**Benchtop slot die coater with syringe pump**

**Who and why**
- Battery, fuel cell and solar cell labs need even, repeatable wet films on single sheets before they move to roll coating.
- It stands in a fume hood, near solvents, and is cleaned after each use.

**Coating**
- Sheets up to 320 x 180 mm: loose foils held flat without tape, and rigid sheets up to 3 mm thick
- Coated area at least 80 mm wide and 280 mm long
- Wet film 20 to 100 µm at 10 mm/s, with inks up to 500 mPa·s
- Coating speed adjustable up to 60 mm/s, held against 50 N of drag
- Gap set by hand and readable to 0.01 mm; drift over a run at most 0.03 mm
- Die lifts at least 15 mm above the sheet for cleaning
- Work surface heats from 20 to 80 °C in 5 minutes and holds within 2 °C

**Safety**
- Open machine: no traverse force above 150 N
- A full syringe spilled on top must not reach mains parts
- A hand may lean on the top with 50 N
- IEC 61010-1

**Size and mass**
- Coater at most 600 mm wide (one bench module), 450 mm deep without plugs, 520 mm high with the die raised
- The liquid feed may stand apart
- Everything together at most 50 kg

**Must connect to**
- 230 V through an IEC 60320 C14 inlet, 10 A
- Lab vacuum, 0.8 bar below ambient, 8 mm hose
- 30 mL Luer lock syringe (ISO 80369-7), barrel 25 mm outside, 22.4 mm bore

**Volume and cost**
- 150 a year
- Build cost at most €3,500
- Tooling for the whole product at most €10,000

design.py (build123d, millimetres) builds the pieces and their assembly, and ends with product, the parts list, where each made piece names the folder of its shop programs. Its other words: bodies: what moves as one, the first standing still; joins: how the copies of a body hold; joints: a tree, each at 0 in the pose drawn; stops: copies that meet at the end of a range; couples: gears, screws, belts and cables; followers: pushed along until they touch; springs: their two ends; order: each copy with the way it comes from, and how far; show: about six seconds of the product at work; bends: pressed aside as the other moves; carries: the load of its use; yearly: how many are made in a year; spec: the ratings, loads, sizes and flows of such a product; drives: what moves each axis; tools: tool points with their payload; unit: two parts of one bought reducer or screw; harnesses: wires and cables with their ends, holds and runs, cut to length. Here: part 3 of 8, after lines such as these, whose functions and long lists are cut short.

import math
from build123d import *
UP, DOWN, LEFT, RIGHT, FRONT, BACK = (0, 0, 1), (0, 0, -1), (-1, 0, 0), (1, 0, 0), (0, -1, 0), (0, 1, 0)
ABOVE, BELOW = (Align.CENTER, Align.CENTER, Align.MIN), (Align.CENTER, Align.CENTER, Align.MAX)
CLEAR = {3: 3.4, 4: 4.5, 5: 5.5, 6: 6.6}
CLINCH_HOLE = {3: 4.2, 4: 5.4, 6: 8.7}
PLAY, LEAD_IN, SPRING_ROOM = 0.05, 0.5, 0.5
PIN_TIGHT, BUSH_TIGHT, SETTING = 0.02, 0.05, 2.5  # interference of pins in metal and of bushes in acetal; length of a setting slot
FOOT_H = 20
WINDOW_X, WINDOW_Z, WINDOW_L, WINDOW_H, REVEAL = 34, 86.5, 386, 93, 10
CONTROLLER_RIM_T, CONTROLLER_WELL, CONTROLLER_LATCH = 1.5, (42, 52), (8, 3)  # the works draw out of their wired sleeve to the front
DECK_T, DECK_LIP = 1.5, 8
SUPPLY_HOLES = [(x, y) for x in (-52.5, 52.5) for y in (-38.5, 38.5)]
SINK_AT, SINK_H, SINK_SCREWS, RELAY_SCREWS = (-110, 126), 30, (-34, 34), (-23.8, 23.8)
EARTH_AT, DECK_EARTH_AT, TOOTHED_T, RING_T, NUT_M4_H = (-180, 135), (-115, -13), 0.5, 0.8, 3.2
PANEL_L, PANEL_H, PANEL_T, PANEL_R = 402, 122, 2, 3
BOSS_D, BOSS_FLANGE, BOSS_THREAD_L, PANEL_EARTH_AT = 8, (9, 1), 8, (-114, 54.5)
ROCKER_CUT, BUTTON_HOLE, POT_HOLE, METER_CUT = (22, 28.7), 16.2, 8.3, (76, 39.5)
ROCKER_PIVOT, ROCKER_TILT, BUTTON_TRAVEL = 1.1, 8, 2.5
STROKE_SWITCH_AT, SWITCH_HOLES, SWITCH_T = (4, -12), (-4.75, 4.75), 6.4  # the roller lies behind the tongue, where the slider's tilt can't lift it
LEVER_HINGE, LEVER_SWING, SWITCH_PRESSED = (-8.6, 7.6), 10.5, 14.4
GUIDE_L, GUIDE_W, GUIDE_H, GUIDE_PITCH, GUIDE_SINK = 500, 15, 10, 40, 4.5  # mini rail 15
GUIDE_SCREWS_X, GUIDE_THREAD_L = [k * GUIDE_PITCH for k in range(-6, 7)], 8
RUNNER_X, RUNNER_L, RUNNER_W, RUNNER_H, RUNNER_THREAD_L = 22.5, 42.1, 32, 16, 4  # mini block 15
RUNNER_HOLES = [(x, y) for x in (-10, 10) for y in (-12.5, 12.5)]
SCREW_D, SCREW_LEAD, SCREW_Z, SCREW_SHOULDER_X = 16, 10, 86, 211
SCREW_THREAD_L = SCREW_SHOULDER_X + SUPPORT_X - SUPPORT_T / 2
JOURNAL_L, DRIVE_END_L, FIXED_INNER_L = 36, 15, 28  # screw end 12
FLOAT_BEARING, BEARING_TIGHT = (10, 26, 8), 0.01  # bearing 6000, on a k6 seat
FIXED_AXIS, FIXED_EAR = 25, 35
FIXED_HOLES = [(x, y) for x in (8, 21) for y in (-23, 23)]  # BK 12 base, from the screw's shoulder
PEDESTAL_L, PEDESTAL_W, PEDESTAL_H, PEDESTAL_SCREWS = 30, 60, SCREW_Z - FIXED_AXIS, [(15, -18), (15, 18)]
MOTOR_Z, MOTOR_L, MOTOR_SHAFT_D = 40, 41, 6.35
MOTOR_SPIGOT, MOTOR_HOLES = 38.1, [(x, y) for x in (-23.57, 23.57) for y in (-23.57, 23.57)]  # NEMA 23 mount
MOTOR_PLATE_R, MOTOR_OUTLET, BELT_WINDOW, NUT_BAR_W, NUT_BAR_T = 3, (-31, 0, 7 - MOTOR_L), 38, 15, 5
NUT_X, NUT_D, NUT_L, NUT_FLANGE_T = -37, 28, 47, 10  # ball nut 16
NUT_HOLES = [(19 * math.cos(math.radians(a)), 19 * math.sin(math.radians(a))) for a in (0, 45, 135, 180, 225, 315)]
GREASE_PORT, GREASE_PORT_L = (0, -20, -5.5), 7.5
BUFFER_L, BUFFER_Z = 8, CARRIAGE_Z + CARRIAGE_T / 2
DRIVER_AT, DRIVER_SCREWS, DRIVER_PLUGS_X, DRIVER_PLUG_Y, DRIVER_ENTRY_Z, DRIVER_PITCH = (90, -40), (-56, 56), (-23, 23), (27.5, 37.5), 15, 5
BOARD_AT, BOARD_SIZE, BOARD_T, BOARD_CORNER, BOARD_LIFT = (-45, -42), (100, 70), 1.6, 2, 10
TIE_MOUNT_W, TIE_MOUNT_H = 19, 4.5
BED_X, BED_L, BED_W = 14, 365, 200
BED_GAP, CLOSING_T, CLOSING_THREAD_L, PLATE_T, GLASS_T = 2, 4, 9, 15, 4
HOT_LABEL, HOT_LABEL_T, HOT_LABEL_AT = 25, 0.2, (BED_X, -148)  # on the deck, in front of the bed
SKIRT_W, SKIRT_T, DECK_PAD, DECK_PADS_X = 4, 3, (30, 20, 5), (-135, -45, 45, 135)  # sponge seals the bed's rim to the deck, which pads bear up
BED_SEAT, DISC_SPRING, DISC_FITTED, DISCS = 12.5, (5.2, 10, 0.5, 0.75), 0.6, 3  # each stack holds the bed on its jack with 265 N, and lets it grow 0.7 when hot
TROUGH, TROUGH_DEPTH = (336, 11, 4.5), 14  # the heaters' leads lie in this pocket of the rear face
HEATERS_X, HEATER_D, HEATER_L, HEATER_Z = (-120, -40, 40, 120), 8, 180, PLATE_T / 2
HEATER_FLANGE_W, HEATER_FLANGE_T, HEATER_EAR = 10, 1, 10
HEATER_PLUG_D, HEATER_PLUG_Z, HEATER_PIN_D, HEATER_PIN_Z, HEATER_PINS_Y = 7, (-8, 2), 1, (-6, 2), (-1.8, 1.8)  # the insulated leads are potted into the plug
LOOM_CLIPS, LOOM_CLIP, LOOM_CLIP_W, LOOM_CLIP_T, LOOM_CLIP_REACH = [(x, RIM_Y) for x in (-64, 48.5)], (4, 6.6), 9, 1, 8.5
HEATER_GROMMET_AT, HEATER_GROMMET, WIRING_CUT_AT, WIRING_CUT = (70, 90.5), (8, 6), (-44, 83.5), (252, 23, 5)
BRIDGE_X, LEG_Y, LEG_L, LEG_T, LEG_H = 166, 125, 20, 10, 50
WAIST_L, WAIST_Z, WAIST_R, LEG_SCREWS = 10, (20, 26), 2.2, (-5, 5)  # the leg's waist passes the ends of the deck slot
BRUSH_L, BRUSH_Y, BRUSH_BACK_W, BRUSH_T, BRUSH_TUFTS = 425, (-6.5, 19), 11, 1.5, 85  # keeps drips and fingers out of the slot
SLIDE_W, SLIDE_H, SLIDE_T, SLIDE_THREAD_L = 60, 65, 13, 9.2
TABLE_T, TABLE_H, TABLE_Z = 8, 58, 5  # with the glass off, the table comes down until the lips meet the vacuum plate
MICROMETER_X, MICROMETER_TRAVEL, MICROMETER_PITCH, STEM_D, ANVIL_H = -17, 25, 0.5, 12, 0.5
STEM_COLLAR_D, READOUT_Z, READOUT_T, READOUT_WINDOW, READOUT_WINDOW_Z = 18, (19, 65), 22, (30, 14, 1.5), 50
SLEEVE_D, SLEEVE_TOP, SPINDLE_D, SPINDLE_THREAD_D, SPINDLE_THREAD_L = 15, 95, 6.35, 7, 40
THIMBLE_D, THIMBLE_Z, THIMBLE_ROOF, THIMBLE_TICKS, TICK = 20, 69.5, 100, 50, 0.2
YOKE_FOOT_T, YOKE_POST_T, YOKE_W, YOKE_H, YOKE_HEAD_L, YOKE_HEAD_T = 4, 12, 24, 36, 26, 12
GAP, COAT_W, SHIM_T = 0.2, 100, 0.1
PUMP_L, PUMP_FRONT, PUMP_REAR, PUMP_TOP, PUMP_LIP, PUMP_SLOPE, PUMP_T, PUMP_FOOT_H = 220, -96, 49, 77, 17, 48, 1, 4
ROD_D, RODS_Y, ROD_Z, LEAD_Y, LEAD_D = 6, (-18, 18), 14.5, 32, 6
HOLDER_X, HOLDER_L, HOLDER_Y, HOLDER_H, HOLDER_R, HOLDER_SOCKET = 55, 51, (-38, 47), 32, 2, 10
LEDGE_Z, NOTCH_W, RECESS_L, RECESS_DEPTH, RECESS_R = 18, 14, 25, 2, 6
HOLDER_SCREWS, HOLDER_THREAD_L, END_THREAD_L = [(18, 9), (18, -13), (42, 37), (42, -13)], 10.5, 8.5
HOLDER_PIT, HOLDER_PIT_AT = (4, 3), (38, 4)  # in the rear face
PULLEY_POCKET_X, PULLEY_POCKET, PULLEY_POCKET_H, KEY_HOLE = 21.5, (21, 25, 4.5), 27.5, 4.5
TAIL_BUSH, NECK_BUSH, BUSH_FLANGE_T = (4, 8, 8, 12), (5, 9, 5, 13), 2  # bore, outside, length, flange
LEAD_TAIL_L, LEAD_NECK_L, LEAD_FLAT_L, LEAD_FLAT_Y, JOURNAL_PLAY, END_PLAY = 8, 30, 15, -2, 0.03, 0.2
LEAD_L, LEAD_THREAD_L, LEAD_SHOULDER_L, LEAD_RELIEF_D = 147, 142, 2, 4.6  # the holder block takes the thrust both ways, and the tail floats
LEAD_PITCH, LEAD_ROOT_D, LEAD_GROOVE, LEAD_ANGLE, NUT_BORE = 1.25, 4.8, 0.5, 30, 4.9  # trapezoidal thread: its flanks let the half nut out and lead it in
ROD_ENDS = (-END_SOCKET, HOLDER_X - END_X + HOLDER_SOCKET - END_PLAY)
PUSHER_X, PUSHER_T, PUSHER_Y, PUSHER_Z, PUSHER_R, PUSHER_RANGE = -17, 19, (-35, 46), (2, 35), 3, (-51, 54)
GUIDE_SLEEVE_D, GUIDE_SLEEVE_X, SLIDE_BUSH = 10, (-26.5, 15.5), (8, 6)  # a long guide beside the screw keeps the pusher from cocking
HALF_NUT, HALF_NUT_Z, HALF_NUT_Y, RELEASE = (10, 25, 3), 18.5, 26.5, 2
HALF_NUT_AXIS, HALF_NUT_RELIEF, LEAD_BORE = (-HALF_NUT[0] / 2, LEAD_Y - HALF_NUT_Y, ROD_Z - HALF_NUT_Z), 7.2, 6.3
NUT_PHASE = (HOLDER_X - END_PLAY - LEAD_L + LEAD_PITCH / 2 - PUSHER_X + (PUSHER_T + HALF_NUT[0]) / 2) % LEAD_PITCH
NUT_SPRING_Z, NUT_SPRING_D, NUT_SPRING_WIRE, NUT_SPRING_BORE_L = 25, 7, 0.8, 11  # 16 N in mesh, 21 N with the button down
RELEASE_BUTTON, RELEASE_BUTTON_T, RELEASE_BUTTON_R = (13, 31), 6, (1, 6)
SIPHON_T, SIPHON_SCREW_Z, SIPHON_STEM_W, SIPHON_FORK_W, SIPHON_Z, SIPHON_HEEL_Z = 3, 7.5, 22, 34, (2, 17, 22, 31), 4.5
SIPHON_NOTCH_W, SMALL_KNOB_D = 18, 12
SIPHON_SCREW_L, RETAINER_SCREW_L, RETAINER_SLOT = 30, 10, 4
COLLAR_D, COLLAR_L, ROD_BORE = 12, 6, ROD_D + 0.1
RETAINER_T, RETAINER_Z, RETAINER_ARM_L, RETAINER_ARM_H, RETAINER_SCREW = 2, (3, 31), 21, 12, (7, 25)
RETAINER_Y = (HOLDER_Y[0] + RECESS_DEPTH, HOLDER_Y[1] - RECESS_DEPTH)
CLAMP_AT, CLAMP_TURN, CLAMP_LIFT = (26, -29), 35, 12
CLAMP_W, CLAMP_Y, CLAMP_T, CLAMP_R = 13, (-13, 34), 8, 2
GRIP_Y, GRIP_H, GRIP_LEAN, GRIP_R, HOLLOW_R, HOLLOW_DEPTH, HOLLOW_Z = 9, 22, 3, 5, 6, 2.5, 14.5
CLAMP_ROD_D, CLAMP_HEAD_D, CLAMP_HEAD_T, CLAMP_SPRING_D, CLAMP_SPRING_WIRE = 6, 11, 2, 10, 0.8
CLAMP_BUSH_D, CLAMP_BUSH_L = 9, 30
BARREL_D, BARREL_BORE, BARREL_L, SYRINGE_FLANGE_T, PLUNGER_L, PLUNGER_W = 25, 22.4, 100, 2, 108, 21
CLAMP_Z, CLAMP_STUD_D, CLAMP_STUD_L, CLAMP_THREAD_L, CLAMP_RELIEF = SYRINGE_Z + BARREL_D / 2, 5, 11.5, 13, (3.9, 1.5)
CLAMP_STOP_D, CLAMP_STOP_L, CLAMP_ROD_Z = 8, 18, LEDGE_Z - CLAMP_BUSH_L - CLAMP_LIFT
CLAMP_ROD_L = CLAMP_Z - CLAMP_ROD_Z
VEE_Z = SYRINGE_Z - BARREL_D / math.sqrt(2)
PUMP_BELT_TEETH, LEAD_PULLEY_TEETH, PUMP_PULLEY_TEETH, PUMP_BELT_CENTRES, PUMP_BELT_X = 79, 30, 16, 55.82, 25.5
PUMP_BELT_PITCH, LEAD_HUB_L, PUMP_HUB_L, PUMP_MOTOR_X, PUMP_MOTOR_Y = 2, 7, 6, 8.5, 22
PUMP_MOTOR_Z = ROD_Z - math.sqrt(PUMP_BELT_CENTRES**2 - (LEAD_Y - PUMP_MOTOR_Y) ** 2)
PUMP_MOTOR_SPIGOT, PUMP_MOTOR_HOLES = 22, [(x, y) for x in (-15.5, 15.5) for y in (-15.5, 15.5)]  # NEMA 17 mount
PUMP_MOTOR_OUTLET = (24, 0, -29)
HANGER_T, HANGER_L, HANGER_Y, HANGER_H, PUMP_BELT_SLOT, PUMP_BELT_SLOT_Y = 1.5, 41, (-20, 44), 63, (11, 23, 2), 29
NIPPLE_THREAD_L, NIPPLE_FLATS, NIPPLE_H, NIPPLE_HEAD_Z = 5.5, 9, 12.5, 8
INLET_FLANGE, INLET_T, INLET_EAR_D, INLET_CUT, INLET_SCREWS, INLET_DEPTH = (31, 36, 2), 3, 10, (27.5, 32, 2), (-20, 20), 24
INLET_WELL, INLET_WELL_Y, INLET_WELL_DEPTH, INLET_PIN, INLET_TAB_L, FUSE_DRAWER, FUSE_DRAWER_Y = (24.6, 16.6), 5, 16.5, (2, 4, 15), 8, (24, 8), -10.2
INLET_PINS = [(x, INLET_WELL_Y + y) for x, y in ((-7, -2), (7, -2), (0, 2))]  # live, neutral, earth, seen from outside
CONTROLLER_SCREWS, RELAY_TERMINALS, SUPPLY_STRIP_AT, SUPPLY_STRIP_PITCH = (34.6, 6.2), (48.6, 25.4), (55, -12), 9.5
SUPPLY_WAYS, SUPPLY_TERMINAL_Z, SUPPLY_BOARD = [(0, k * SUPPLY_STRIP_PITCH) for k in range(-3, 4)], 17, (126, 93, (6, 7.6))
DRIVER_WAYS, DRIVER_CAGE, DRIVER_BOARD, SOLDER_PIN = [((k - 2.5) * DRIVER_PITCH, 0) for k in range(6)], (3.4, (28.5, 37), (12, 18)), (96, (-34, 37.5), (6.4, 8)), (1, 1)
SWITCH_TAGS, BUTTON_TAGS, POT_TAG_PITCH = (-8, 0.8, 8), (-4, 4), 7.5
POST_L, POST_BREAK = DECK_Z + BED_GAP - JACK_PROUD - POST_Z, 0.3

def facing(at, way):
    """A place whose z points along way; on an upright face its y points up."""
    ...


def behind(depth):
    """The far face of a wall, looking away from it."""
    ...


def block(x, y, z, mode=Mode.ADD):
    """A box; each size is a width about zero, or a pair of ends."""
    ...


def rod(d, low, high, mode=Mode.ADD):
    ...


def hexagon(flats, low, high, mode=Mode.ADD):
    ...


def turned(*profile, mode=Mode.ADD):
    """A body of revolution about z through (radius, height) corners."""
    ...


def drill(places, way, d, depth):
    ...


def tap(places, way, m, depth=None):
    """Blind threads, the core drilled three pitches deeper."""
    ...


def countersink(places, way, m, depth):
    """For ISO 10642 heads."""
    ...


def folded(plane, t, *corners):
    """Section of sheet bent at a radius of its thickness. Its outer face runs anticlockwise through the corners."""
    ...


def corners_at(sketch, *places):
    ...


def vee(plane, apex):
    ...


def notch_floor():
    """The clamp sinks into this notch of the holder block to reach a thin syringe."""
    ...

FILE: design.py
def recess_floor(y):
    """The seat of an arm of the flange bracket."""
    with BuildSketch(Plane.XZ.offset(-y)) as floor, Locations((0, HOLDER_H)):
        RectangleRounded(2 * RECESS_L, 2 * (HOLDER_H - LEDGE_Z), RECESS_R)
    return floor.sketch


def make_holder_block():
    (screw_x, screw_z), notch, recesses = RETAINER_SCREW, notch_floor(), [recess_floor(y) for y in RETAINER_Y]
    with BuildPart() as holder:
        block((0, HOLDER_L), HOLDER_Y, (0, HOLDER_H))
        fillet(holder.edges() - holder.edges().group_by(Axis.Z)[0] - holder.edges().group_by(Axis.X)[0], HOLDER_R)
        extrude(vee(Plane.YZ, VEE_Z), HOLDER_L, mode=Mode.SUBTRACT)
        extrude(notch, HOLDER_H, mode=Mode.SUBTRACT)
        with BuildSketch(), Locations((PULLEY_POCKET_X, LEAD_Y)):
            RectangleRounded(*PULLEY_POCKET)
        extrude(amount=PULLEY_POCKET_H, mode=Mode.SUBTRACT)
        drill([(0, y, ROD_Z) for y in RODS_Y], RIGHT, ROD_D, HOLDER_SOCKET)
        drill([(0, LEAD_Y, ROD_Z)], RIGHT, NECK_BUSH[1] - BUSH_TIGHT, PULLEY_POCKET_X)
        drill([(PUMP_BELT_X + hub_middle(PUMP_BELT_PITCH, LEAD_HUB_L), LEAD_Y, ROD_Z)], BACK, KEY_HOLE, HOLDER_Y[1])  # for the pulley's set screw
        drill([(0, LEAD_Y, ROD_Z)], RIGHT, NECK_BUSH[3] + 0.5, BUSH_FLANGE_T)
        drill([CLAMP_AT], UP, CLAMP_BUSH_D - BUSH_TIGHT, HOLDER_H)
        tap(HOLDER_SCREWS, UP, 4, HOLDER_THREAD_L)
        drill([(HOLDER_PIT_AT[0], HOLDER_Y[1], HOLDER_PIT_AT[1])], FRONT, *HOLDER_PIT)
        for recess, y, inward in zip(recesses, RETAINER_Y, (BACK, FRONT)):
            extrude(recess, -RECESS_DEPTH, dir=inward, mode=Mode.SUBTRACT)
            tap([(screw_x, y, screw_z)], inward, 4, RETAINER_SCREW_L)
    return holder.part


def make_pusher_block():
    with BuildPart() as pusher:
        block((-PUSHER_T, 0), PUSHER_Y, PUSHER_Z)
        fillet(pusher.edges().filter_by(Axis.X), PUSHER_R)
        block((0, SYRINGE_FLANGE_T), SIPHON_STEM_W, (SIPHON_Z[0], SIPHON_HEEL_Z))  # heel of the siphon plate
        drill([(0, RODS_Y[0], ROD_Z)], LEFT, ROD_BORE, PUSHER_T)
        drill([(0, RODS_Y[1], ROD_Z)], LEFT, GUIDE_SLEEVE_D - BUSH_TIGHT, PUSHER_T)
        drill([(0, LEAD_Y, ROD_Z)], LEFT, LEAD_BORE, PUSHER_T)
        drill([(0, 0, SIPHON_SCREW_Z)], LEFT, CLEAR[4], PUSHER_T)
        with BuildSketch(Plane.XZ.offset(-PUSHER_Y[1])), Locations((-PUSHER_T / 2, HALF_NUT_Z)):  # pocket of the half nut
            RectangleRounded(*HALF_NUT)
        extrude(amount=PUSHER_Y[1] - HALF_NUT_Y + RELEASE, mode=Mode.SUBTRACT)
    return pusher.part


def make_guide_sleeve():
    with BuildPart() as sleeve:
        rod(GUIDE_SLEEVE_D, *GUIDE_SLEEVE_X)
        chamfer(sleeve.edges().filter_by(GeomType.CIRCLE), POST_BREAK)
        Hole(SLIDE_BUSH[0] / 2)  # H7
    return sleeve.part


def thread_groove(root, mouth):
    """One turn of the thread's groove between two diameters, from the x axis upward."""
    narrow = LEAD_GROOVE / 2
    wide = narrow + abs(mouth - root) / 2 * math.tan(math.radians(LEAD_ANGLE / 2))
    with BuildPart(mode=Mode.PRIVATE) as groove:
        with BuildLine():
            Helix(LEAD_PITCH, LEAD_PITCH, LEAD_D / 2)
        with BuildSketch(Plane.XZ):
            Polygon((root / 2, -narrow), (mouth / 2, -wide), (mouth / 2, wide), (root / 2, narrow), align=None)
        sweep(is_frenet=True)
    return groove.part


def make_half_nut():
    width, height, radius = HALF_NUT
    length, axis = PUSHER_Y[1] + RELEASE - HALF_NUT_Y, Vector(HALF_NUT_AXIS)
    groove = thread_groove(LEAD_D, NUT_BORE - LEAD_IN)
    with BuildPart() as nut:
        with BuildSketch(Plane.XZ):
            RectangleRounded(width - 2 * PLAY, height - 2 * PLAY, radius)
        extrude(amount=-length)
        drill([axis], RIGHT, NUT_BORE, width)
        for turn in range(-2, math.ceil(width / LEAD_PITCH) + 1):
            add(facing(axis, RIGHT) * Pos(Z=NUT_PHASE + turn * LEAD_PITCH) * groove, mode=Mode.SUBTRACT)
        drill([axis + (0, RELEASE, 0)], RIGHT, HALF_NUT_RELIEF, width)  # takes the thread's rear half away
        drill([(0, 0, NUT_SPRING_Z - HALF_NUT_Z)], BACK, NUT_SPRING_D + SPRING_ROOM, NUT_SPRING_BORE_L)
        tap([(0, length, NUT_SPRING_Z - HALF_NUT_Z)], FRONT, 3)
    return nut.part


def make_release_button():
    with BuildPart() as button:
        with BuildSketch() as outline:
            Rectangle(*RELEASE_BUTTON)
            for end in (-1, 0):
                fillet(outline.vertices().group_by(Axis.Y)[end], RELEASE_BUTTON_R[end])
        extrude(amount=RELEASE_BUTTON_T)
        countersink([(0, NUT_SPRING_Z - HALF_NUT_Z, RELEASE_BUTTON_T)], DOWN, 3, RELEASE_BUTTON_T)
    return button.part


def make_siphon_plate():
    stem, fork, notch = SIPHON_STEM_W / 2, SIPHON_FORK_W / 2, SIPHON_NOTCH_W / 2
    low, waist, shoulder, horn = SIPHON_Z
    with BuildPart() as plate:
        with BuildSketch() as outline:  # the notch follows the holder's vee: any plunger passes, and its thumb rest is caught
            Polygon((0, low), (stem, low), (stem, waist), (fork, shoulder), (fork, horn), (notch, horn), (notch, VEE_Z + notch), (0, VEE_Z), align=None)
            mirror(about=Plane.YZ)
            fillet(outline.vertices(), 1.5)
        extrude(amount=SIPHON_T, dir=UP)
        drill([(0, SIPHON_SCREW_Z)], UP, 4, SIPHON_T)  # M4
    return plate.part


def make_flange_bracket():
    web, (low, high) = -SYRINGE_FLANGE_T - RETAINER_T, RETAINER_Z
    front, rear, tip = RETAINER_Y[0] - RETAINER_T, RETAINER_Y[1] + RETAINER_T, web + RETAINER_ARM_L
    with BuildPart() as bracket:
        extrude(folded(Plane.XY.offset(high), RETAINER_T, (tip, rear), (web, rear), (web, front), (tip, front)), RETAINER_ARM_H, dir=DOWN)
        fillet(bracket.edges().filter_by(Axis.Y).group_by(Axis.X)[-1], 2)
        block((web, web + RETAINER_T), (front + 3 * RETAINER_T, rear - 3 * RETAINER_T), (low, high))
        extrude(vee(Plane.YZ.offset(web), VEE_Z - 1), RETAINER_T, mode=Mode.SUBTRACT)
        drill([(web, y, ROD_Z) for y in (RODS_Y[0], LEAD_Y)], RIGHT, ROD_D + 2, RETAINER_T)
        drill([(web, RODS_Y[1], ROD_Z)], RIGHT, GUIDE_SLEEVE_D + 2, RETAINER_T)
        with BuildSketch(Plane.XZ), Locations(RETAINER_SCREW), Locations((RETAINER_SLOT / 2, 0)):
            SlotCenterToCenter(RETAINER_SLOT, CLEAR[4])
        extrude(amount=rear, both=True, mode=Mode.SUBTRACT)
    return bracket.part


def make_guide_rod():
    with BuildPart() as guide:
        rod(ROD_D, *ROD_ENDS)
        chamfer(guide.edges().filter_by(GeomType.CIRCLE), LEAD_IN)
    return guide.part


def make_lead_screw():
    end, neck, groove = LEAD_L + LEAD_NECK_L, NECK_BUSH[0], thread_groove(LEAD_ROOT_D, LEAD_D + LEAD_IN)
    with BuildPart() as screw:
        rod(TAIL_BUSH[0] - JOURNAL_PLAY, -LEAD_TAIL_L, 0)
        rod(LEAD_D, 0, LEAD_THREAD_L)
        rod(LEAD_RELIEF_D, 0, LEAD_L)
        rod(LEAD_D, LEAD_L - LEAD_SHOULDER_L, LEAD_L)
        rod(neck - JOURNAL_PLAY, LEAD_L, end)
        rims = screw.edges().filter_by(GeomType.CIRCLE).sort_by(Axis.Z)
        chamfer([rims[0], rims[-1]], LEAD_IN)
        block(neck, (-neck, LEAD_FLAT_Y), (end - LEAD_FLAT_L, end), Mode.SUBTRACT)  # flat for the pulley's set screw
        for first in (-1, 0):
            with Locations(*[(0, 0, turn * LEAD_PITCH) for turn in range(first, math.ceil(LEAD_THREAD_L / LEAD_PITCH), 2)]):
                add(groove, mode=Mode.SUBTRACT)
    return screw.part


def make_stop_collar():
    with BuildPart() as collar:
        rod(COLLAR_D, 0, COLLAR_L)
        chamfer(collar.edges().filter_by(GeomType.CIRCLE), LEAD_IN)
        Hole(ROD_BORE / 2)
        drill([(0, 0, COLLAR_L / 2)], BACK, 3, COLLAR_D)  # M3
    return collar.part


def make_barrel_clamp():
    heel, tip = CLAMP_Y
    nose, root, brow, crown = (tip, CLAMP_T), (GRIP_Y + GRIP_LEAN, CLAMP_T), (GRIP_Y, GRIP_H), (heel + GRIP_LEAN, GRIP_H)
    with BuildPart() as clamp:
        with BuildSketch(Plane.YZ) as outline:
            Polygon((heel, 0), (tip, 0), nose, root, brow, crown, align=None)
            fillet(corners_at(outline, nose, brow, crown), CLAMP_R)
            fillet(corners_at(outline, root), GRIP_R)
        extrude(amount=CLAMP_W / 2, both=True)
        with BuildSketch(Plane.XZ), Locations((0, HOLLOW_Z)), GridLocations(CLAMP_W + 2 * (HOLLOW_R - HOLLOW_DEPTH), 0, 2, 1):  # for finger and thumb
            Circle(HOLLOW_R)
        extrude(amount=tip, both=True, mode=Mode.SUBTRACT)
        tap([(0, 0)], UP, CLAMP_STUD_D, CLAMP_THREAD_L)
    return clamp.part


def make_clamp_rod():
    relief, relief_l = CLAMP_RELIEF
    with BuildPart() as pull:
        rod(CLAMP_ROD_D, 0, CLAMP_ROD_L)
        with Locations(behind(0), Pos(Z=CLAMP_ROD_L)):
            rod(relief, 0, relief_l)
            rod(CLAMP_STUD_D, relief_l, CLAMP_STUD_L)  # M5
        rims = pull.edges().filter_by(GeomType.CIRCLE).sort_by(Axis.Z)
        chamfer([rims[0], rims[-1]], LEAD_IN)
    return pull.part


def make_clamp_bush():
    with BuildPart() as bush:
        rod(CLAMP_HEAD_D, LEDGE_Z - CLAMP_BUSH_L, 0)
        rod(CLAMP_BUSH_D, 0, LEDGE_Z)
        chamfer(bush.edges().sort_by(Axis.Z)[-1], LEAD_IN)
        Hole(ROD_BORE / 2)
    return bush.part


def make_clamp_stop():
    with BuildPart() as stop:  # seats the spring and ends the lift
        rod(CLAMP_HEAD_D, -CLAMP_STOP_L, CLAMP_HEAD_T - CLAMP_STOP_L)
        rod(CLAMP_STOP_D, -CLAMP_STOP_L, 0)
        tap([(0, 0)], DOWN, CLAMP_STUD_D, CLAMP_THREAD_L)
    return stop.part


def make_motor_hanger():
    axis = (PUMP_MOTOR_Y, PUMP_MOTOR_Z + PUMP_T)
    with BuildPart() as hanger:
        extrude(folded(Plane.XZ.offset(-HANGER_Y[0]), HANGER_T, (HANGER_L, 0), (0, 0), (0, -HANGER_H)), HANGER_Y[1] - HANGER_Y[0], dir=BACK)
        with BuildSketch(Plane.YZ), Locations(axis):  # slots tension the belt
            SlotCenterToCenter(2, PUMP_MOTOR_SPIGOT + 0.5, rotation=90)
            with Locations(*PUMP_MOTOR_HOLES):
                SlotCenterToCenter(2, CLEAR[3], rotation=90)
        extrude(amount=HANGER_T, mode=Mode.SUBTRACT)
        with BuildSketch(), Locations((PUMP_BELT_X - PUMP_MOTOR_X, PUMP_BELT_SLOT_Y)):
            RectangleRounded(*PUMP_BELT_SLOT)
        extrude(amount=-HANGER_T, mode=Mode.SUBTRACT)
        drill([(x - PUMP_MOTOR_X, y) for x, y in HOLDER_SCREWS], DOWN, CLEAR[4], HANGER_T)
    return hanger.part


# Standard parts


def shank(m, length):
    lead = 0.12 * m
    turned((0, -length), (m / 2 - lead, -length), (m / 2, lead - length), (m / 2, 0), (0, 0))


def make_cap_screw(m, length):
    head, key = {2: (3.8, 1.5), 3: (5.5, 2.5), 4: (7, 3), 5: (8.5, 4), 6: (10, 5)}[m]
    with BuildPart() as screw:
        rod(head, 0, m)
        chamfer(screw.edges().sort_by(Axis.Z)[-1], 0.08 * m)
        hexagon(key, 0.45 * m, m, Mode.SUBTRACT)
        shank(m, length)
    return screw.part


def make_button_screw(m, length):
    head, key, height = {3: 5.7, 4: 7.6, 6: 10.5}[m], {3: 2, 4: 2.5, 6: 4}[m], 0.55 * m
    with BuildPart() as screw:
        with BuildSketch(Plane.XZ):
            with BuildLine():
                rim = Polyline((0.65 * key, height), (0, height), (0, 0), (head / 2, 0), (head / 2, 0.15 * height))
                RadiusArc(rim @ 0, rim @ 1, 0.6 * head)
            make_face()
        revolve(axis=Axis.Z)
        hexagon(key, 0.4 * height, height, Mode.SUBTRACT)
        shank(m, length)
    return screw.part


def make_pan_screw(m, length):
    head, height = {3: (5.6, 2.4), 4: (8, 3.1)}[m]
    with BuildPart() as screw:
        rod(head, 0, height)
        fillet(screw.edges().sort_by(Axis.Z)[-1], height / 2)
        block(m, m / 5, (height / 2, height), Mode.SUBTRACT)
        block(m / 5, m, (height / 2, height), Mode.SUBTRACT)
        shank(m, length)
    return screw.part


def make_sunk_screw(m, length):
    with BuildPart() as screw:
        Cone(m / 2, 1.12 * m, 0.62 * m, align=BELOW)
        shank(m, length)
        hexagon({3: 2, 4: 2.5, 5: 3}[m], -0.44 * m, 0, Mode.SUBTRACT)
    return screw.part


def make_hexagon_screw(m, length, flats, height):
    with BuildPart() as screw:
        hexagon(flats, 0, height)
        shank(m, length)
    return screw.part


def make_set_screw(m, length):
    with BuildPart() as screw:
        shank(m, length)
        hexagon(m / 2, -0.4 * m, 0, Mode.SUBTRACT)
    return screw.part


def make_nut(m, flats, height):
    with BuildPart() as nut:
        hexagon(flats, 0, height)
        Hole(m / 2)
    return nut.part


def make_ring(bore, outside, height):
    """A washer, a bearing's ring or the room of a coil spring."""
    with BuildPart() as ring:
        rod(outside, 0, height)
        Hole(bore / 2)
    return ring.part


def make_spring(outside, wire, length):
    return make_ring(outside - 2 * wire, outside, length)


def make_disc_spring():
    bore, outside, thickness, height = DISC_SPRING
    with BuildPart() as disc:
        turned((outside / 2, 0), (outside / 2, thickness), (bore / 2, height), (bore / 2, height - thickness))
    return disc.part


def make_pin(d, length):
    with BuildPart() as pin:
        rod(d, 0, length)
        chamfer(pin.edges().filter_by(GeomType.CIRCLE), min(0.1 * d, 1))
    return pin.part


def make_clinch_nut(m):
    body, height = {3: (6.3, 1.5), 4: (7.9, 2), 6: (11, 4)}[m]
    with BuildPart() as nut:
        rod(body, 0, height)
        rod(CLINCH_HOLE[m], -0.9, 0)
        Hole(m / 2)
    return nut.part


def make_weld_boss():
    with BuildPart() as boss:
        rod(BOSS_FLANGE[0], 0, BOSS_FLANGE[1])
        rod(BOSS_D, 0, REVEAL)
        drill([(0, 0, REVEAL)], DOWN, 4, BOSS_THREAD_L)  # M4
    return boss.part


def make_earth_stud(length):
    with BuildPart() as stud:
        rod(4, 0, length)
        chamfer(stud.edges().sort_by(Axis.Z)[-1], 0.5)
    return stud.part


def make_toothed_washer(bore=4.3, outside=8, thickness=TOOTHED_T):
    with BuildPart() as washer:
        rod(outside, 0, thickness)
        Hole(bore / 2)
        with PolarLocations(outside / 2, 8):
            block(outside / 4, 0.15 * outside, (0, thickness), Mode.SUBTRACT)
    return washer.part


def make_loom_clip():
    bore, outside = LOOM_CLIP
    with BuildPart() as clip:
        block(LOOM_CLIP_W, (-LOOM_CLIP_REACH, 0), (0, LOOM_CLIP_T))
        rod(LOOM_CLIP_W, 0, LOOM_CLIP_T)
        Hole(CLEAR[4] / 2)
        with Locations(facing((-LOOM_CLIP_W / 2, -LOOM_CLIP_REACH, outside / 2), RIGHT)):
            rod(outside, 0, LOOM_CLIP_W)
            rod(bore, 0, LOOM_CLIP_W, Mode.SUBTRACT)
    return clip.part


def make_tie_mount():
    with BuildPart() as mount:
        block(TIE_MOUNT_W, TIE_MOUNT_W, (0, 1.8))
        fillet(mount.edges().filter_by(Axis.Z), 2)
        block(9, 8, (0, TIE_MOUNT_H))
        block(4, 8, (1.8, 3.3), Mode.SUBTRACT)
    return mount.part


def make_board_pillar():
    with BuildPart() as pillar:
        hexagon(5.5, 0, BOARD_LIFT)
        shank(3, 6)
        rod(3, BOARD_LIFT - 6, BOARD_LIFT, Mode.SUBTRACT)
    return pillar.part


def make_foot():
    with BuildPart() as foot:
        Cone(21, 24, FOOT_H, align=BELOW)
        fillet(foot.edges().sort_by(Axis.Z)[0], 3)
        rod(6.4, -FOOT_H, 0, Mode.SUBTRACT)
        rod(13, -FOOT_H, -7, Mode.SUBTRACT)
    return foot.part


def make_pump_foot():
    with BuildPart() as foot:
        Cone(5, 6, PUMP_FOOT_H, align=BELOW)
    return foot.part


def make_grommet(hole, bore):
    with BuildPart() as grommet:
        rod(hole + 4, -DECK_T - 1.5, 1.5)
        fillet(grommet.edges().filter_by(GeomType.CIRCLE), 0.8)
        rod(hole + 4, -DECK_T, 0, Mode.SUBTRACT)
        rod(hole, -DECK_T, 0)
        Hole(bore / 2)
    return grommet.part


def make_sleeve_grommet():
    hole, bore = HEATER_GROMMET
    with BuildPart() as grommet:
        rod(hole + 2, -1, 0)
        rod(hole, 0, CLOSING_T + HEATER_Z - TROUGH[1] / 2)
        Hole(bore / 2)
    return grommet.part

def make_bed_skirt():
    with BuildPart() as skirt:
        block(BED_L, BED_W, (0, SKIRT_T))
        block(BED_L - 2 * SKIRT_W, BED_W - 2 * SKIRT_W, (0, SKIRT_T), Mode.SUBTRACT)
    return skirt.part


def make_deck_pad():
    with BuildPart() as pad:
        Box(*DECK_PAD, align=ABOVE)
    return pad.part


def make_hot_label():
    with BuildPart() as label:
        with BuildSketch():
            RectangleRounded(HOT_LABEL, HOT_LABEL, 2)
        extrude(amount=HOT_LABEL_T)
    return label.part


def make_hot_symbol():
    """Three waves of heat over a surface."""
    wave = [(1.2 * math.sin(math.tau * k / 16), 13 * k / 16 - 4.5) for k in range(17)]
    with BuildPart() as symbol:
        with BuildSketch():
            with Locations((-5.5, 0), (0, 0), (5.5, 0)):
                Polygon(*[(x + 0.7, y) for x, y in wave], *[(x - 0.7, y) for x, y in reversed(wave)], align=None)
            with Locations((0, -7)):
                Rectangle(17, 1.4)
        extrude(amount=HOT_LABEL_T)
    return symbol.part


def make_slot_brush():
    tips, edge = BRUSH_Y
    with BuildPart() as brush:
        with BuildSketch(), Locations((0, tips)):
            Rectangle(BRUSH_L, edge - tips, align=(Align.CENTER, Align.MIN))
            with GridLocations(BRUSH_L / BRUSH_TUFTS, 0, BRUSH_TUFTS - 1, 1):
                Rectangle(0.3, 2 * (edge - BRUSH_BACK_W - tips), mode=Mode.SUBTRACT)
            with Locations((BRIDGE_X - BED_X, 0)):  # the bristles part round the leg
                Rectangle(WAIST_L + 1, 2 * (edge - BRUSH_BACK_W - tips), mode=Mode.SUBTRACT)
        extrude(amount=BRUSH_T / 2, both=True)
    return brush.part


def make_buffer():
    with BuildPart() as buffer:
        rod(12, 0, BUFFER_L)
        fillet(buffer.edges().sort_by(Axis.Z)[-1], 1.5)
        shank(4, 6)
    return buffer.part


def make_flanged_bush(bore, outside, length, flange):
    with BuildPart() as bush:
        rod(outside, -length, 0)
        rod(flange, -BUSH_FLANGE_T, 0)
        Hole(bore / 2)
    return bush.part


def flutes(d, count, groove, low, high):
    with BuildSketch(Plane.XY.offset(low)) as grooves, PolarLocations(d / 2 + groove / 4, count):
        Circle(groove / 2)
    extrude(grooves.sketch, high - low, mode=Mode.SUBTRACT)


def make_thumb_screw(length, d, head=(3, 8)):
    with BuildPart() as screw:
        rod(d, *head)
        chamfer(screw.edges().filter_by(GeomType.CIRCLE), 0.6)
        flutes(d, 12, d / 8, *head)
        rod(d / 2 + 1, 0, head[0])
        shank(4, length)
    return screw.part


# Bought drive parts


def guide_section(play=0):
    with BuildSketch(Plane.YZ) as section:
        Rectangle(GUIDE_W + 2 * play, GUIDE_H + play, align=(Align.CENTER, Align.MIN))
        with Locations((0, 7)), GridLocations(GUIDE_W, 0, 2, 1):  # ball tracks
            Circle(1.2 - play, mode=Mode.SUBTRACT)
    return section.sketch


def make_guide_rail():
    section, holes = guide_section(), [(x, 0, GUIDE_H) for x in GUIDE_SCREWS_X]
    with BuildPart() as rail:
        extrude(section, GUIDE_L / 2, both=True)
        drill(holes, DOWN, 3.5, GUIDE_H)
        drill(holes, DOWN, 6, GUIDE_SINK)
    return rail.part


def make_runner_block():
    way = guide_section(0.02)
    with BuildPart() as runner:
        block(26.7, RUNNER_W, (4, RUNNER_H))
        block(RUNNER_L, RUNNER_W - 0.6, (4, RUNNER_H - 0.4))  # end caps and wipers
        extrude(way, RUNNER_L, both=True, mode=Mode.SUBTRACT)
        drill([(x, y, RUNNER_H) for x, y in RUNNER_HOLES], DOWN, 3, RUNNER_THREAD_L)
    return runner.part


def make_ball_screw():
    bore, _, width = FLOAT_BEARING
    groove = SCREW_THREAD_L + width
    with BuildPart() as screw:
        rod(SCREW_D, 0, SCREW_THREAD_L)
        chamfer(screw.edges().filter_by(GeomType.CIRCLE), 0.8)
        rod(12, -JOURNAL_L, 0)
        rod(10, -JOURNAL_L - DRIVE_END_L, 0)
        rod(bore + BEARING_TIGHT, 0, groove)
        rod(bore, groove, groove + 3)
        rod(bore, groove, groove + 1.1, Mode.SUBTRACT)
        rod(9.6, groove, groove + 1.1)
        block(10, (4.5, 5), (-JOURNAL_L - DRIVE_END_L, -JOURNAL_L - 1), Mode.SUBTRACT)  # flat for the pulley's set screw
    return screw.part


def make_ball_nut():
    with BuildPart() as nut:
        rod(48, -NUT_FLANGE_T, 0)
        block(48, 40, (-NUT_FLANGE_T, 0), Mode.INTERSECT)
        rod(NUT_D - 0.02, 0, NUT_L)
        Hole(SCREW_D / 2 + 0.2)
        drill(NUT_HOLES, DOWN, CLEAR[5], NUT_FLANGE_T)
        drill([GREASE_PORT], BACK, 6, GREASE_PORT_L)
        drill([GREASE_PORT], BACK, 3, 14)
    return nut.part


def make_grease_nipple():
    with BuildPart() as head:
        turned((0, 0), (3, 0), (3, 4.5), (2.45, 5.9), (2.45, 7.3), (3.25, 8.3), (3.25, 9.4), (1.6, 12), (1, 12), (1, 11.5), (0, 11.5))
    with BuildPart() as nipple:
        shank(6, NIPPLE_THREAD_L)
        with BuildSketch():
            RegularPolygon(NIPPLE_FLATS / 2, 6, major_radius=False, rotation=30)
        extrude(amount=NIPPLE_H)
        with Locations(facing((0, 0, NIPPLE_HEAD_Z), RIGHT)):
            add(head.part)
        rod(2.5, -NIPPLE_THREAD_L, NIPPLE_HEAD_Z, Mode.SUBTRACT)
    return nipple.part


def make_fixed_support():
    with BuildPart() as housing:
        block((2, 27), PEDESTAL_W, (-FIXED_AXIS, FIXED_EAR - FIXED_AXIS))
        block((2, 27), 35, (-FIXED_AXIS, 18))
        block((27, 32), 33, 33)
        drill([(0, 0, 0)], RIGHT, 19.9, 32)
        drill([(x, y, -FIXED_AXIS) for x, y in FIXED_HOLES], UP, CLEAR[6], FIXED_EAR)
    return housing.part


def make_lock_nut():
    with BuildPart() as nut:
        rod(19, 0, JOURNAL_L - FIXED_INNER_L)
        block(17, 19, (0, JOURNAL_L), Mode.INTERSECT)
        Hole(6)
    return nut.part


def make_circlip():
    with BuildPart() as clip:
        rod(13.2, 0, 1)
        block(7, (0, 8), (0, 1))
        Hole(4.8)
        block(1, (0, 8), (0, 1), Mode.SUBTRACT)
        drill([(-2, 6.5), (2, 6.5)], UP, 1.5, 1)
    return clip.part


def make_traverse_motor():
    with BuildPart() as motor:
        block(56.4, 56.4, (-MOTOR_L, 0))
        chamfer(motor.edges().filter_by(Axis.Z), 2)
        with GridLocations(56.4, 56.4, 2, 2):
            block(19, 19, (-MOTOR_L, -5), Mode.SUBTRACT)
        rod(MOTOR_SPIGOT, 0, 1.6)
        with Locations(MOTOR_OUTLET):
            block((0, 4), 12, 6)
        drill(MOTOR_HOLES, DOWN, 5.1, 5)
        rod(MOTOR_SHAFT_D + 2 * PLAY, -20, 1.6, Mode.SUBTRACT)
    return motor.part


def make_pump_motor():
    with BuildPart() as motor:
        block(42.3, 42.3, (-34, 0))
        chamfer(motor.edges().filter_by(Axis.Z), 4.5)
        rod(PUMP_MOTOR_SPIGOT, 0, 2)
        with Locations(PUMP_MOTOR_OUTLET):
            block((-4, 0), 10, 5)
        drill(PUMP_MOTOR_HOLES, DOWN, 3, 4.5)
        rod(5.1, -20, 2, Mode.SUBTRACT)
    return motor.part


def make_motor_shaft(d, length):
    with BuildPart() as shaft:
        rod(d, -19.9, length)
        block(d, (d / 2 - 0.5, d), (6, length), Mode.SUBTRACT)
    return shaft.part


# By tooth pitch: belt width, pitch line to land, tooth depth, tooth width, pitch line to back, pulley face, flange thickness
TOOTH_FORM = {2: (6, 0.254, 0.75, 1.2, 0.38, 7, 1), 3: (9, 0.381, 1.2, 1.9, 0.8, 10.3, 1.2)}


def belt_layout(pitch, teeth, centres):
    """Pitch radii, lean and length of the straight runs."""
    first, second = (n * pitch / math.tau for n in teeth)
    lean = math.asin((first - second) / centres)
    return first, second, lean, centres * math.cos(lean)


def make_belt(pitch, teeth, centres):
    width, land, depth, tooth, back, _, _ = TOOTH_FORM[pitch]
    first, second, lean, run = belt_layout(pitch, teeth, centres)
    normal = Vector(math.sin(lean), math.cos(lean))

    def loop(out):
        a, b = normal * (first + out), normal * (second + out) + (centres, 0)
        with BuildLine(mode=Mode.PRIVATE) as path:
            Line(a, b)
            ThreePointArc(b, (centres + second + out, 0), (b.X, -b.Y))
            Line((b.X, -b.Y), (a.X, -a.Y))
            ThreePointArc((a.X, -a.Y), (-first - out, 0), a)
        return path.wire()

    outer, inner = loop(back), loop(-land)
    start, along = normal * (first - land), normal.rotate(Axis.Z, -90)
    with BuildPart() as belt:
        with BuildSketch():
            with Locations(*[Location(start + along * (k * pitch), -math.degrees(lean)) for k in range(3, int(run / pitch) - 2)]):  # the teeth in mesh are left out
                SlotOverall(2 * depth, tooth, rotation=90)
            mirror(about=Plane.XZ)
        extrude(amount=width / 2, both=True)
        extrude(Face(outer, [inner]), width / 2, both=True)
    return belt.part


def make_pulley(pitch, teeth, bore, hub_d, hub_l, flange_d, screw):
    _, land, depth, tooth, _, face, flange = TOOTH_FORM[pitch]
    tip = teeth * pitch / math.tau - land
    with BuildPart() as pulley:
        with BuildSketch():
            Circle(tip)
            with PolarLocations(tip, teeth):
                SlotOverall(2 * depth, tooth, mode=Mode.SUBTRACT)
        extrude(amount=face / 2, both=True)
        rod(flange_d, face / 2, face / 2 + flange)
        rod(flange_d, -face / 2 - flange, -face / 2)
        rod(hub_d, -face / 2 - flange - hub_l, -face / 2)
        Hole(bore / 2)
        drill([(0, 0, hub_middle(pitch, hub_l))], BACK, screw, hub_d)
    return pulley.part


def hub_middle(pitch, hub_l):
    """Place of a pulley's set screw, from the middle of the belt."""
    *_, face, flange = TOOTH_FORM[pitch]
    return -face / 2 - flange - hub_l / 2


def make_micrometer():
    with BuildPart() as head:
        rod(STEM_D, -YOKE_HEAD_T, 0)
        rod(STEM_COLLAR_D, 0, READOUT_Z[0])
        rod(SLEEVE_D, 0, SLEEVE_TOP)
        Hole(SPINDLE_D / 2 + PLAY)
        drill([(0, 0, SLEEVE_TOP)], DOWN, SPINDLE_THREAD_D, SPINDLE_THREAD_L + 2)
        with Locations(*[(SLEEVE_D / 2, 0, THIMBLE_Z - GAP - GLASS_T + mm) for mm in range(MICROMETER_TRAVEL + 1)]):  # millimetre scale
            Box(2 * TICK, SLEEVE_D, TICK, mode=Mode.SUBTRACT)
    return head.part


def make_readout_window():
    with BuildPart() as window:
        with BuildSketch(Plane.YZ.offset(READOUT_T / 2)), Locations((0, READOUT_WINDOW_Z)):
            RectangleRounded(*READOUT_WINDOW)
        extrude(amount=-1)
    return window.part


def make_readout():
    (low, high), window = READOUT_Z, make_readout_window()
    with BuildPart() as readout:
        with BuildSketch(Plane.YZ) as outline:
            Polygon((-14, low), (14, low), (22, 33), (22, 56), (17, high), (-17, high), (-22, 56), (-22, 33), align=None)
            fillet(outline.vertices(), 3)
        extrude(amount=READOUT_T / 2, both=True)
        chamfer(readout.faces().filter_by(Axis.X).edges(), 1.5)
        add(window, mode=Mode.SUBTRACT)
        with Locations(*[facing((READOUT_T / 2, y, 33), RIGHT) for y in (-9, 0, 9)]):  # keys
            rod(5, 0, 0.8)
        Hole(SLEEVE_D / 2)
    return readout.part


def make_micrometer_spindle():
    inner, outer = SLEEVE_D / 2 + 2 * PLAY, THIMBLE_D / 2
    with BuildPart() as spindle:
        turned((inner, THIMBLE_Z), (outer, THIMBLE_Z), (outer, 102), (9, 103), (4.5, 103), (4.5, 105), (6, 105), (6, 117), (5, 118), (0, 118), (0, THIMBLE_ROOF), (inner, THIMBLE_ROOF))
        flutes(THIMBLE_D, 24, 1.2, 80, 103)
        flutes(12, 16, 1, 105, 118)
        with PolarLocations(outer, THIMBLE_TICKS):  # hundredths
            block(2 * TICK, TICK, (THIMBLE_Z, THIMBLE_Z + 3), Mode.SUBTRACT)
        with PolarLocations(outer, THIMBLE_TICKS // 5):
            block(2 * TICK, TICK, (THIMBLE_Z, THIMBLE_Z + 5), Mode.SUBTRACT)
        rod(SPINDLE_D, TABLE_Z + TABLE_H + ANVIL_H - SLIDE_H - YOKE_H, SLEEVE_TOP)
        rod(SPINDLE_THREAD_D, THIMBLE_ROOF - SPINDLE_THREAD_L, THIMBLE_ROOF)
    return spindle.part


# Bought electrical parts


def make_digits(count, height):
    """Seven-segment figures."""
    bar, width = 0.13 * height, 0.55 * height
    with BuildPart() as digits:
        with BuildSketch(), GridLocations(0.78 * height, 0, count, 1):
            with GridLocations(0, (height - bar) / 2, 1, 3):
                Rectangle(width - 2 * bar - 0.2, bar)
            with GridLocations(width - bar, height / 2, 2, 2):
                Rectangle(bar, height / 2 - 0.3)
        extrude(amount=0.2)
    return digits.part


def snap_wedges(plane, edge, width, panel):
    """Two springy wedges that catch behind a panel's cut-out."""
    with BuildSketch(plane) as wedges:
        Polygon((edge - 0.5, -panel), (edge - 0.5, -panel - 8), (edge + 0.6, -panel), align=None)
        mirror(about=Plane.YZ)
    extrude(wedges.sketch, width / 2, both=True)


def make_controller_sleeve():
    (well, depth), (latch_w, latch) = CONTROLLER_WELL, CONTROLLER_LATCH
    with BuildPart() as sleeve:
        block(48, 48, (0, CONTROLLER_RIM_T))
        block(44.6, 44.6, (-60, 0))
        block(well, well, (-depth, CONTROLLER_RIM_T), Mode.SUBTRACT)
        block(48, latch_w + LEAD_IN, (-latch - 8, -latch), Mode.SUBTRACT)  # windows for the latches
        with GridLocations(*CONTROLLER_SCREWS, 2, 6):  # screw terminals
            block(10, 5.3, (-60, -55), Mode.SUBTRACT)
    return sleeve.part


def make_controller():
    well, depth = CONTROLLER_WELL
    with BuildPart() as works:
        block(48, 48, (CONTROLLER_RIM_T, 7))
        chamfer(works.edges().group_by(Axis.Z)[-1], 0.5)
        block(46, 46, (6, 7), Mode.SUBTRACT)
        block(well - 0.2, well - 0.2, (-depth, CONTROLLER_RIM_T))
        snap_wedges(Plane.XZ, well / 2, *CONTROLLER_LATCH)
    return works.part


def make_controller_face():
    with BuildPart() as face:
        block(46, 46, (6, 7))
        with Locations((0, -16.5)), GridLocations(10, 0, 4, 1):
            rod(6.5, 7, 7.6)
    return face.part


def make_controller_clip():
    with BuildPart() as clip:
        block(49, 49, (-10, 0))
        block(22, 47.4, (-24, 0))
        block(44.6, 44.6, (-24, 0), Mode.SUBTRACT)
    return clip.part


def make_speed_meter():
    with BuildPart() as meter:
        block(79, 43, (0, 4))
        chamfer(meter.edges().group_by(Axis.Z)[-1], 1)
        block(64, 25, (2, 4), Mode.SUBTRACT)
        block(METER_CUT[0] - 0.3, METER_CUT[1] - 0.3, (-22, 0))
        snap_wedges(Plane.XZ, METER_CUT[0] / 2, 10, PANEL_T)
    return meter.part


def make_meter_window():
    with BuildPart() as window:
        block(64, 25, (2, 3))
    return window.part


def make_rocker_housing(rim, cut, depth, panel, tabs):
    with BuildPart() as housing:
        block(*rim, (0, 2 * ROCKER_PIVOT))
        fillet(housing.edges().filter_by(Axis.Z), 1)
        block(cut[0] - 0.3, cut[1] - 0.3, (-depth, 0))
        snap_wedges(Plane.YZ, cut[1] / 2, cut[0] / 2, panel)
        block(cut[0] - 1.7, cut[1] - 2.3, (-6, 3), Mode.SUBTRACT)
        drill([(0.4 - cut[0] / 2, 0, ROCKER_PIVOT)], RIGHT, 1.3, cut[0] - 0.8)
        with Locations(*tabs):
            block(6.3, 0.8, (-depth - 9, -depth))
    return housing.part


def make_rocker(cut):
    radius = cut[1] / 2 - 1.3
    tip = 1.4 + radius * math.tan(math.radians(ROCKER_TILT))
    with BuildPart() as rocker:
        with BuildSketch(Plane.YZ):
            Circle(radius)
            Polygon((0, 1.4), (-radius, tip), (-radius, -2), (radius, -2), (radius, tip), align=None, mode=Mode.INTERSECT)
        extrude(amount=cut[0] / 2 - 1, both=True)
        Cylinder(0.6, cut[0] - 0.9, rotation=(0, 90, 0))
    return rocker.part


def make_button_barrel():
    with BuildPart() as barrel:
        rod(18, 0, 4)
        chamfer(barrel.edges().sort_by(Axis.Z)[-1], 1)
        rod(16, -15, 0)
        rod(14, -22, 0)
        rod(12.1, -4 - BUTTON_TRAVEL, 4, Mode.SUBTRACT)
        with Locations(*[(x, 0) for x in BUTTON_TAGS]):
            block(0.5, 2.8, (-28, -22))
    return barrel.part


def make_button_cap():
    with BuildPart() as cap:
        rod(12, -4, 8)
        fillet(cap.edges().sort_by(Axis.Z)[-1], 1.5)
        with Locations((0, 0, 17.2)):  # dished for the finger
            Sphere(10, mode=Mode.SUBTRACT)
    return cap.part


def make_potentiometer():
    with BuildPart() as body:
        rod(24, -10, 0)
        rod(8, 0, 8)
        rod(6.1, -5, 8, Mode.SUBTRACT)
        with GridLocations(POT_TAG_PITCH, 0, 3, 1):
            block(2.5, (8, 22), (-4, -3.5))
    return body.part


def make_speed_knob():
    with BuildPart() as knob:
        turned((0, 0), (13, 0), (13, 2.5), (11, 4), (10.5, 15), (9.5, 16), (0, 16))
        flutes(21, 10, 4, 4, 16)
        block(0.8, (3, 10), (15.6, 16), Mode.SUBTRACT)  # pointer line
        rod(15, 0, 5.5, Mode.SUBTRACT)
        rod(6, 0, 14, Mode.SUBTRACT)
        drill([(0, 0, 9)], FRONT, 3, 13)
    return knob.part


def make_lamp():
    with BuildPart() as lamp:
        rod(9.5, 0, 1.2)
        rod(5, 0, 2.5)
        fillet(lamp.edges().sort_by(Axis.Z)[-1], 1.2)
        rod(8, -18, 0)
    return lamp.part


def make_limit_switch():
    with BuildPart() as case:
        block(19.8, (-2.9, 7.3), (0, SWITCH_T))
        with Locations(LEVER_HINGE):
            rod(2.6, 0, SWITCH_T)
            rod(1.3, 0.6, SWITCH_T - 0.6, Mode.SUBTRACT)
            block((-0.7, 3), (-0.7, 2), (1.3, SWITCH_T - 1.3), Mode.SUBTRACT)
        drill([(x, 0) for x in SWITCH_HOLES], UP, 2.35, SWITCH_T)
        with Locations(*[(x, 0) for x in SWITCH_TAGS]):
            block(0.5, (-9.3, -2.9), (1.6, 4.8))
    return case.part


def make_switch_lever():
    with BuildPart() as lever, Locations(Location(LEVER_HINGE, 12.5)):
        rod(1.2, 0.7, SWITCH_T - 0.7)
        block((0, 17), 0.3, (1.4, 5))
        block((15, 17), (0, 3), (1.4, 5))
        with Locations((16, 3.4)):
            rod(4.8, 1.7, 4.7)
    return lever.part


def make_inlet_pin():
    floor, (thickness, width, length) = INLET_T - INLET_WELL_DEPTH, INLET_PIN
    with BuildPart() as pin:
        block(thickness, width, (floor - INLET_T, floor + length))
        chamfer(pin.edges().group_by(Axis.Z)[-1], LEAD_IN)
        block(0.8, 6.3, (-INLET_DEPTH - INLET_TAB_L, floor - INLET_T))  # its shoulders are moulded in
    return pin.part


def make_mains_inlet():
    (width, height, radius), pin = INLET_CUT, make_inlet_pin()
    with BuildPart() as inlet:
        with BuildSketch():
            RectangleRounded(*INLET_FLANGE)
            with Locations(*[(x, 0) for x in INLET_SCREWS]):
                Circle(INLET_EAR_D / 2)
            make_hull()
        extrude(amount=INLET_T)
        with BuildSketch():
            RectangleRounded(width - 0.4, height - 0.4, radius + 0.3)
        extrude(amount=-INLET_DEPTH)
        with BuildSketch(Plane.XY.offset(INLET_T)) as well:
            with Locations((0, INLET_WELL_Y)):
                Rectangle(*INLET_WELL)
            chamfer(well.vertices().group_by(Axis.Y)[-1], 5)
        extrude(amount=-INLET_WELL_DEPTH, mode=Mode.SUBTRACT)
        with Locations(*INLET_PINS):
            add(pin, mode=Mode.SUBTRACT)
        countersink([(x, 0, INLET_T) for x in INLET_SCREWS], DOWN, 3, INLET_T)
        with BuildSketch(Plane.XY.offset(INLET_T)), Locations((0, FUSE_DRAWER_Y)):  # seam and notch of the fuse drawer
            Rectangle(*FUSE_DRAWER)
            Rectangle(FUSE_DRAWER[0] - 1, FUSE_DRAWER[1] - 1, mode=Mode.SUBTRACT)
            with Locations((0, 3)):
                Rectangle(7, 2)
        extrude(amount=-1.5, mode=Mode.SUBTRACT)
    return inlet.part


def make_heater():
    with BuildPart() as heater:
        rod(HEATER_D, -HEATER_L, 0)
        chamfer(heater.edges().sort_by(Axis.Z)[0], 0.4)
        with BuildSketch():  # flange
            SlotCenterPoint((HEATER_EAR / 2, 0), (HEATER_EAR, 0), HEATER_FLANGE_W)
        extrude(amount=-HEATER_FLANGE_T)
        drill([(HEATER_EAR, 0)], DOWN, CLEAR[3], HEATER_FLANGE_T)
        rod(HEATER_PLUG_D, *HEATER_PLUG_Z, Mode.SUBTRACT)
    return heater.part


def make_heater_plug():
    with BuildPart() as plug:
        rod(HEATER_PLUG_D, *HEATER_PLUG_Z)
        with Locations(*[(0, y) for y in HEATER_PINS_Y]):
            rod(HEATER_PIN_D, *HEATER_PIN_Z, Mode.SUBTRACT)
    return plug.part


def make_heater_pin():
    with BuildPart() as pin:
        rod(HEATER_PIN_D, *HEATER_PIN_Z)
    return pin.part


def make_power_supply():
    with BuildPart() as supply:
        block((-64.5, 47.5), 97, (0, 30))
        block(129, 97, (0, 3.5))
        with Locations((-8.5, 0)), GridLocations(8, 42, 12, 2):
            block(4, 34, (29, 30), Mode.SUBTRACT)
        block(*SUPPLY_BOARD, Mode.SUBTRACT)
        drill(SUPPLY_HOLES, UP, 3, 5)
    return supply.part


def make_unit_board(size):
    """The circuit board of a bought unit, which shows where its terminals stand."""
    with BuildPart() as board:
        block(*size)
    return board.part


def make_supply_terminal():
    with BuildPart() as terminal:
        block(8, 6.5, (SUPPLY_TERMINAL_Z - 1, SUPPLY_TERMINAL_Z))
        rod(6.5, SUPPLY_TERMINAL_Z, 19.5)
        block(0.8, 6.5, (18.5, 19.5), Mode.SUBTRACT)
        block(*SOLDER_PIN, (SUPPLY_BOARD[2][1], SUPPLY_TERMINAL_Z))
    return terminal.part


def make_supply_strip():
    foot = SUPPLY_BOARD[2][1]
    with BuildPart() as strip:
        block(15, 68, (foot, 25))
        with Locations(*SUPPLY_WAYS):
            block(15, 8, (SUPPLY_TERMINAL_Z - 1, 25), Mode.SUBTRACT)
            block(*SOLDER_PIN, (foot, 25), Mode.SUBTRACT)
    return strip.part


def make_heat_sink():
    with BuildPart() as sink:
        block(80, 46, (0, SINK_H))
        with Locations(*[(0, y, z) for y in (-14, 14) for z in (7.5, 15, 22.5)]):
            Box(80, 18, 5, mode=Mode.SUBTRACT)
        drill([(x, 0) for x in SINK_SCREWS], UP, 4, 9)
        drill([(x, 0, SINK_H) for x in RELAY_SCREWS], DOWN, 4, 9)
    return sink.part


def make_relay():
    with BuildPart() as relay:
        block(60, 45, (0, 23))
        fillet(relay.edges().filter_by(Axis.Z), 2)
        with GridLocations(50, 0, 2, 1):
            block(12, 10, (3, 23), Mode.SUBTRACT)
        with GridLocations(*RELAY_TERMINALS, 2, 2):  # screw terminals
            block(12, 11, (15, 23), Mode.SUBTRACT)
            rod(7, 15, 17.5)
        drill([(x, 0) for x in RELAY_SCREWS], UP, CLEAR[4], 3)
    return relay.part


def make_stepper_driver():
    with BuildPart() as driver:
        block(118, 75, (0, 3))
        block(102, (-37.5, DRIVER_PLUG_Y[0]), (0, 34))
        with Locations((0, -10)), GridLocations(7, 0, 12, 1):  # cooling fins
            block(4, 45, (28, 34), Mode.SUBTRACT)
        block(*DRIVER_BOARD, Mode.SUBTRACT)
        drill([(x, 0) for x in DRIVER_SCREWS], UP, CLEAR[4], 3)
    return driver.part


def make_driver_terminal():
    _, (back, face), (_, top) = DRIVER_CAGE
    with BuildPart() as terminal:
        block(*DRIVER_CAGE)
        with Locations((0, (back + face) / 2)):
            block(*SOLDER_PIN, (DRIVER_BOARD[2][1], top))
            rod(3.2, top, 20.5)
            block(0.6, 4, (19.5, 20.5), Mode.SUBTRACT)
        drill([(0, face, DRIVER_ENTRY_Z)], FRONT, 2.4, face - back)
    return terminal.part
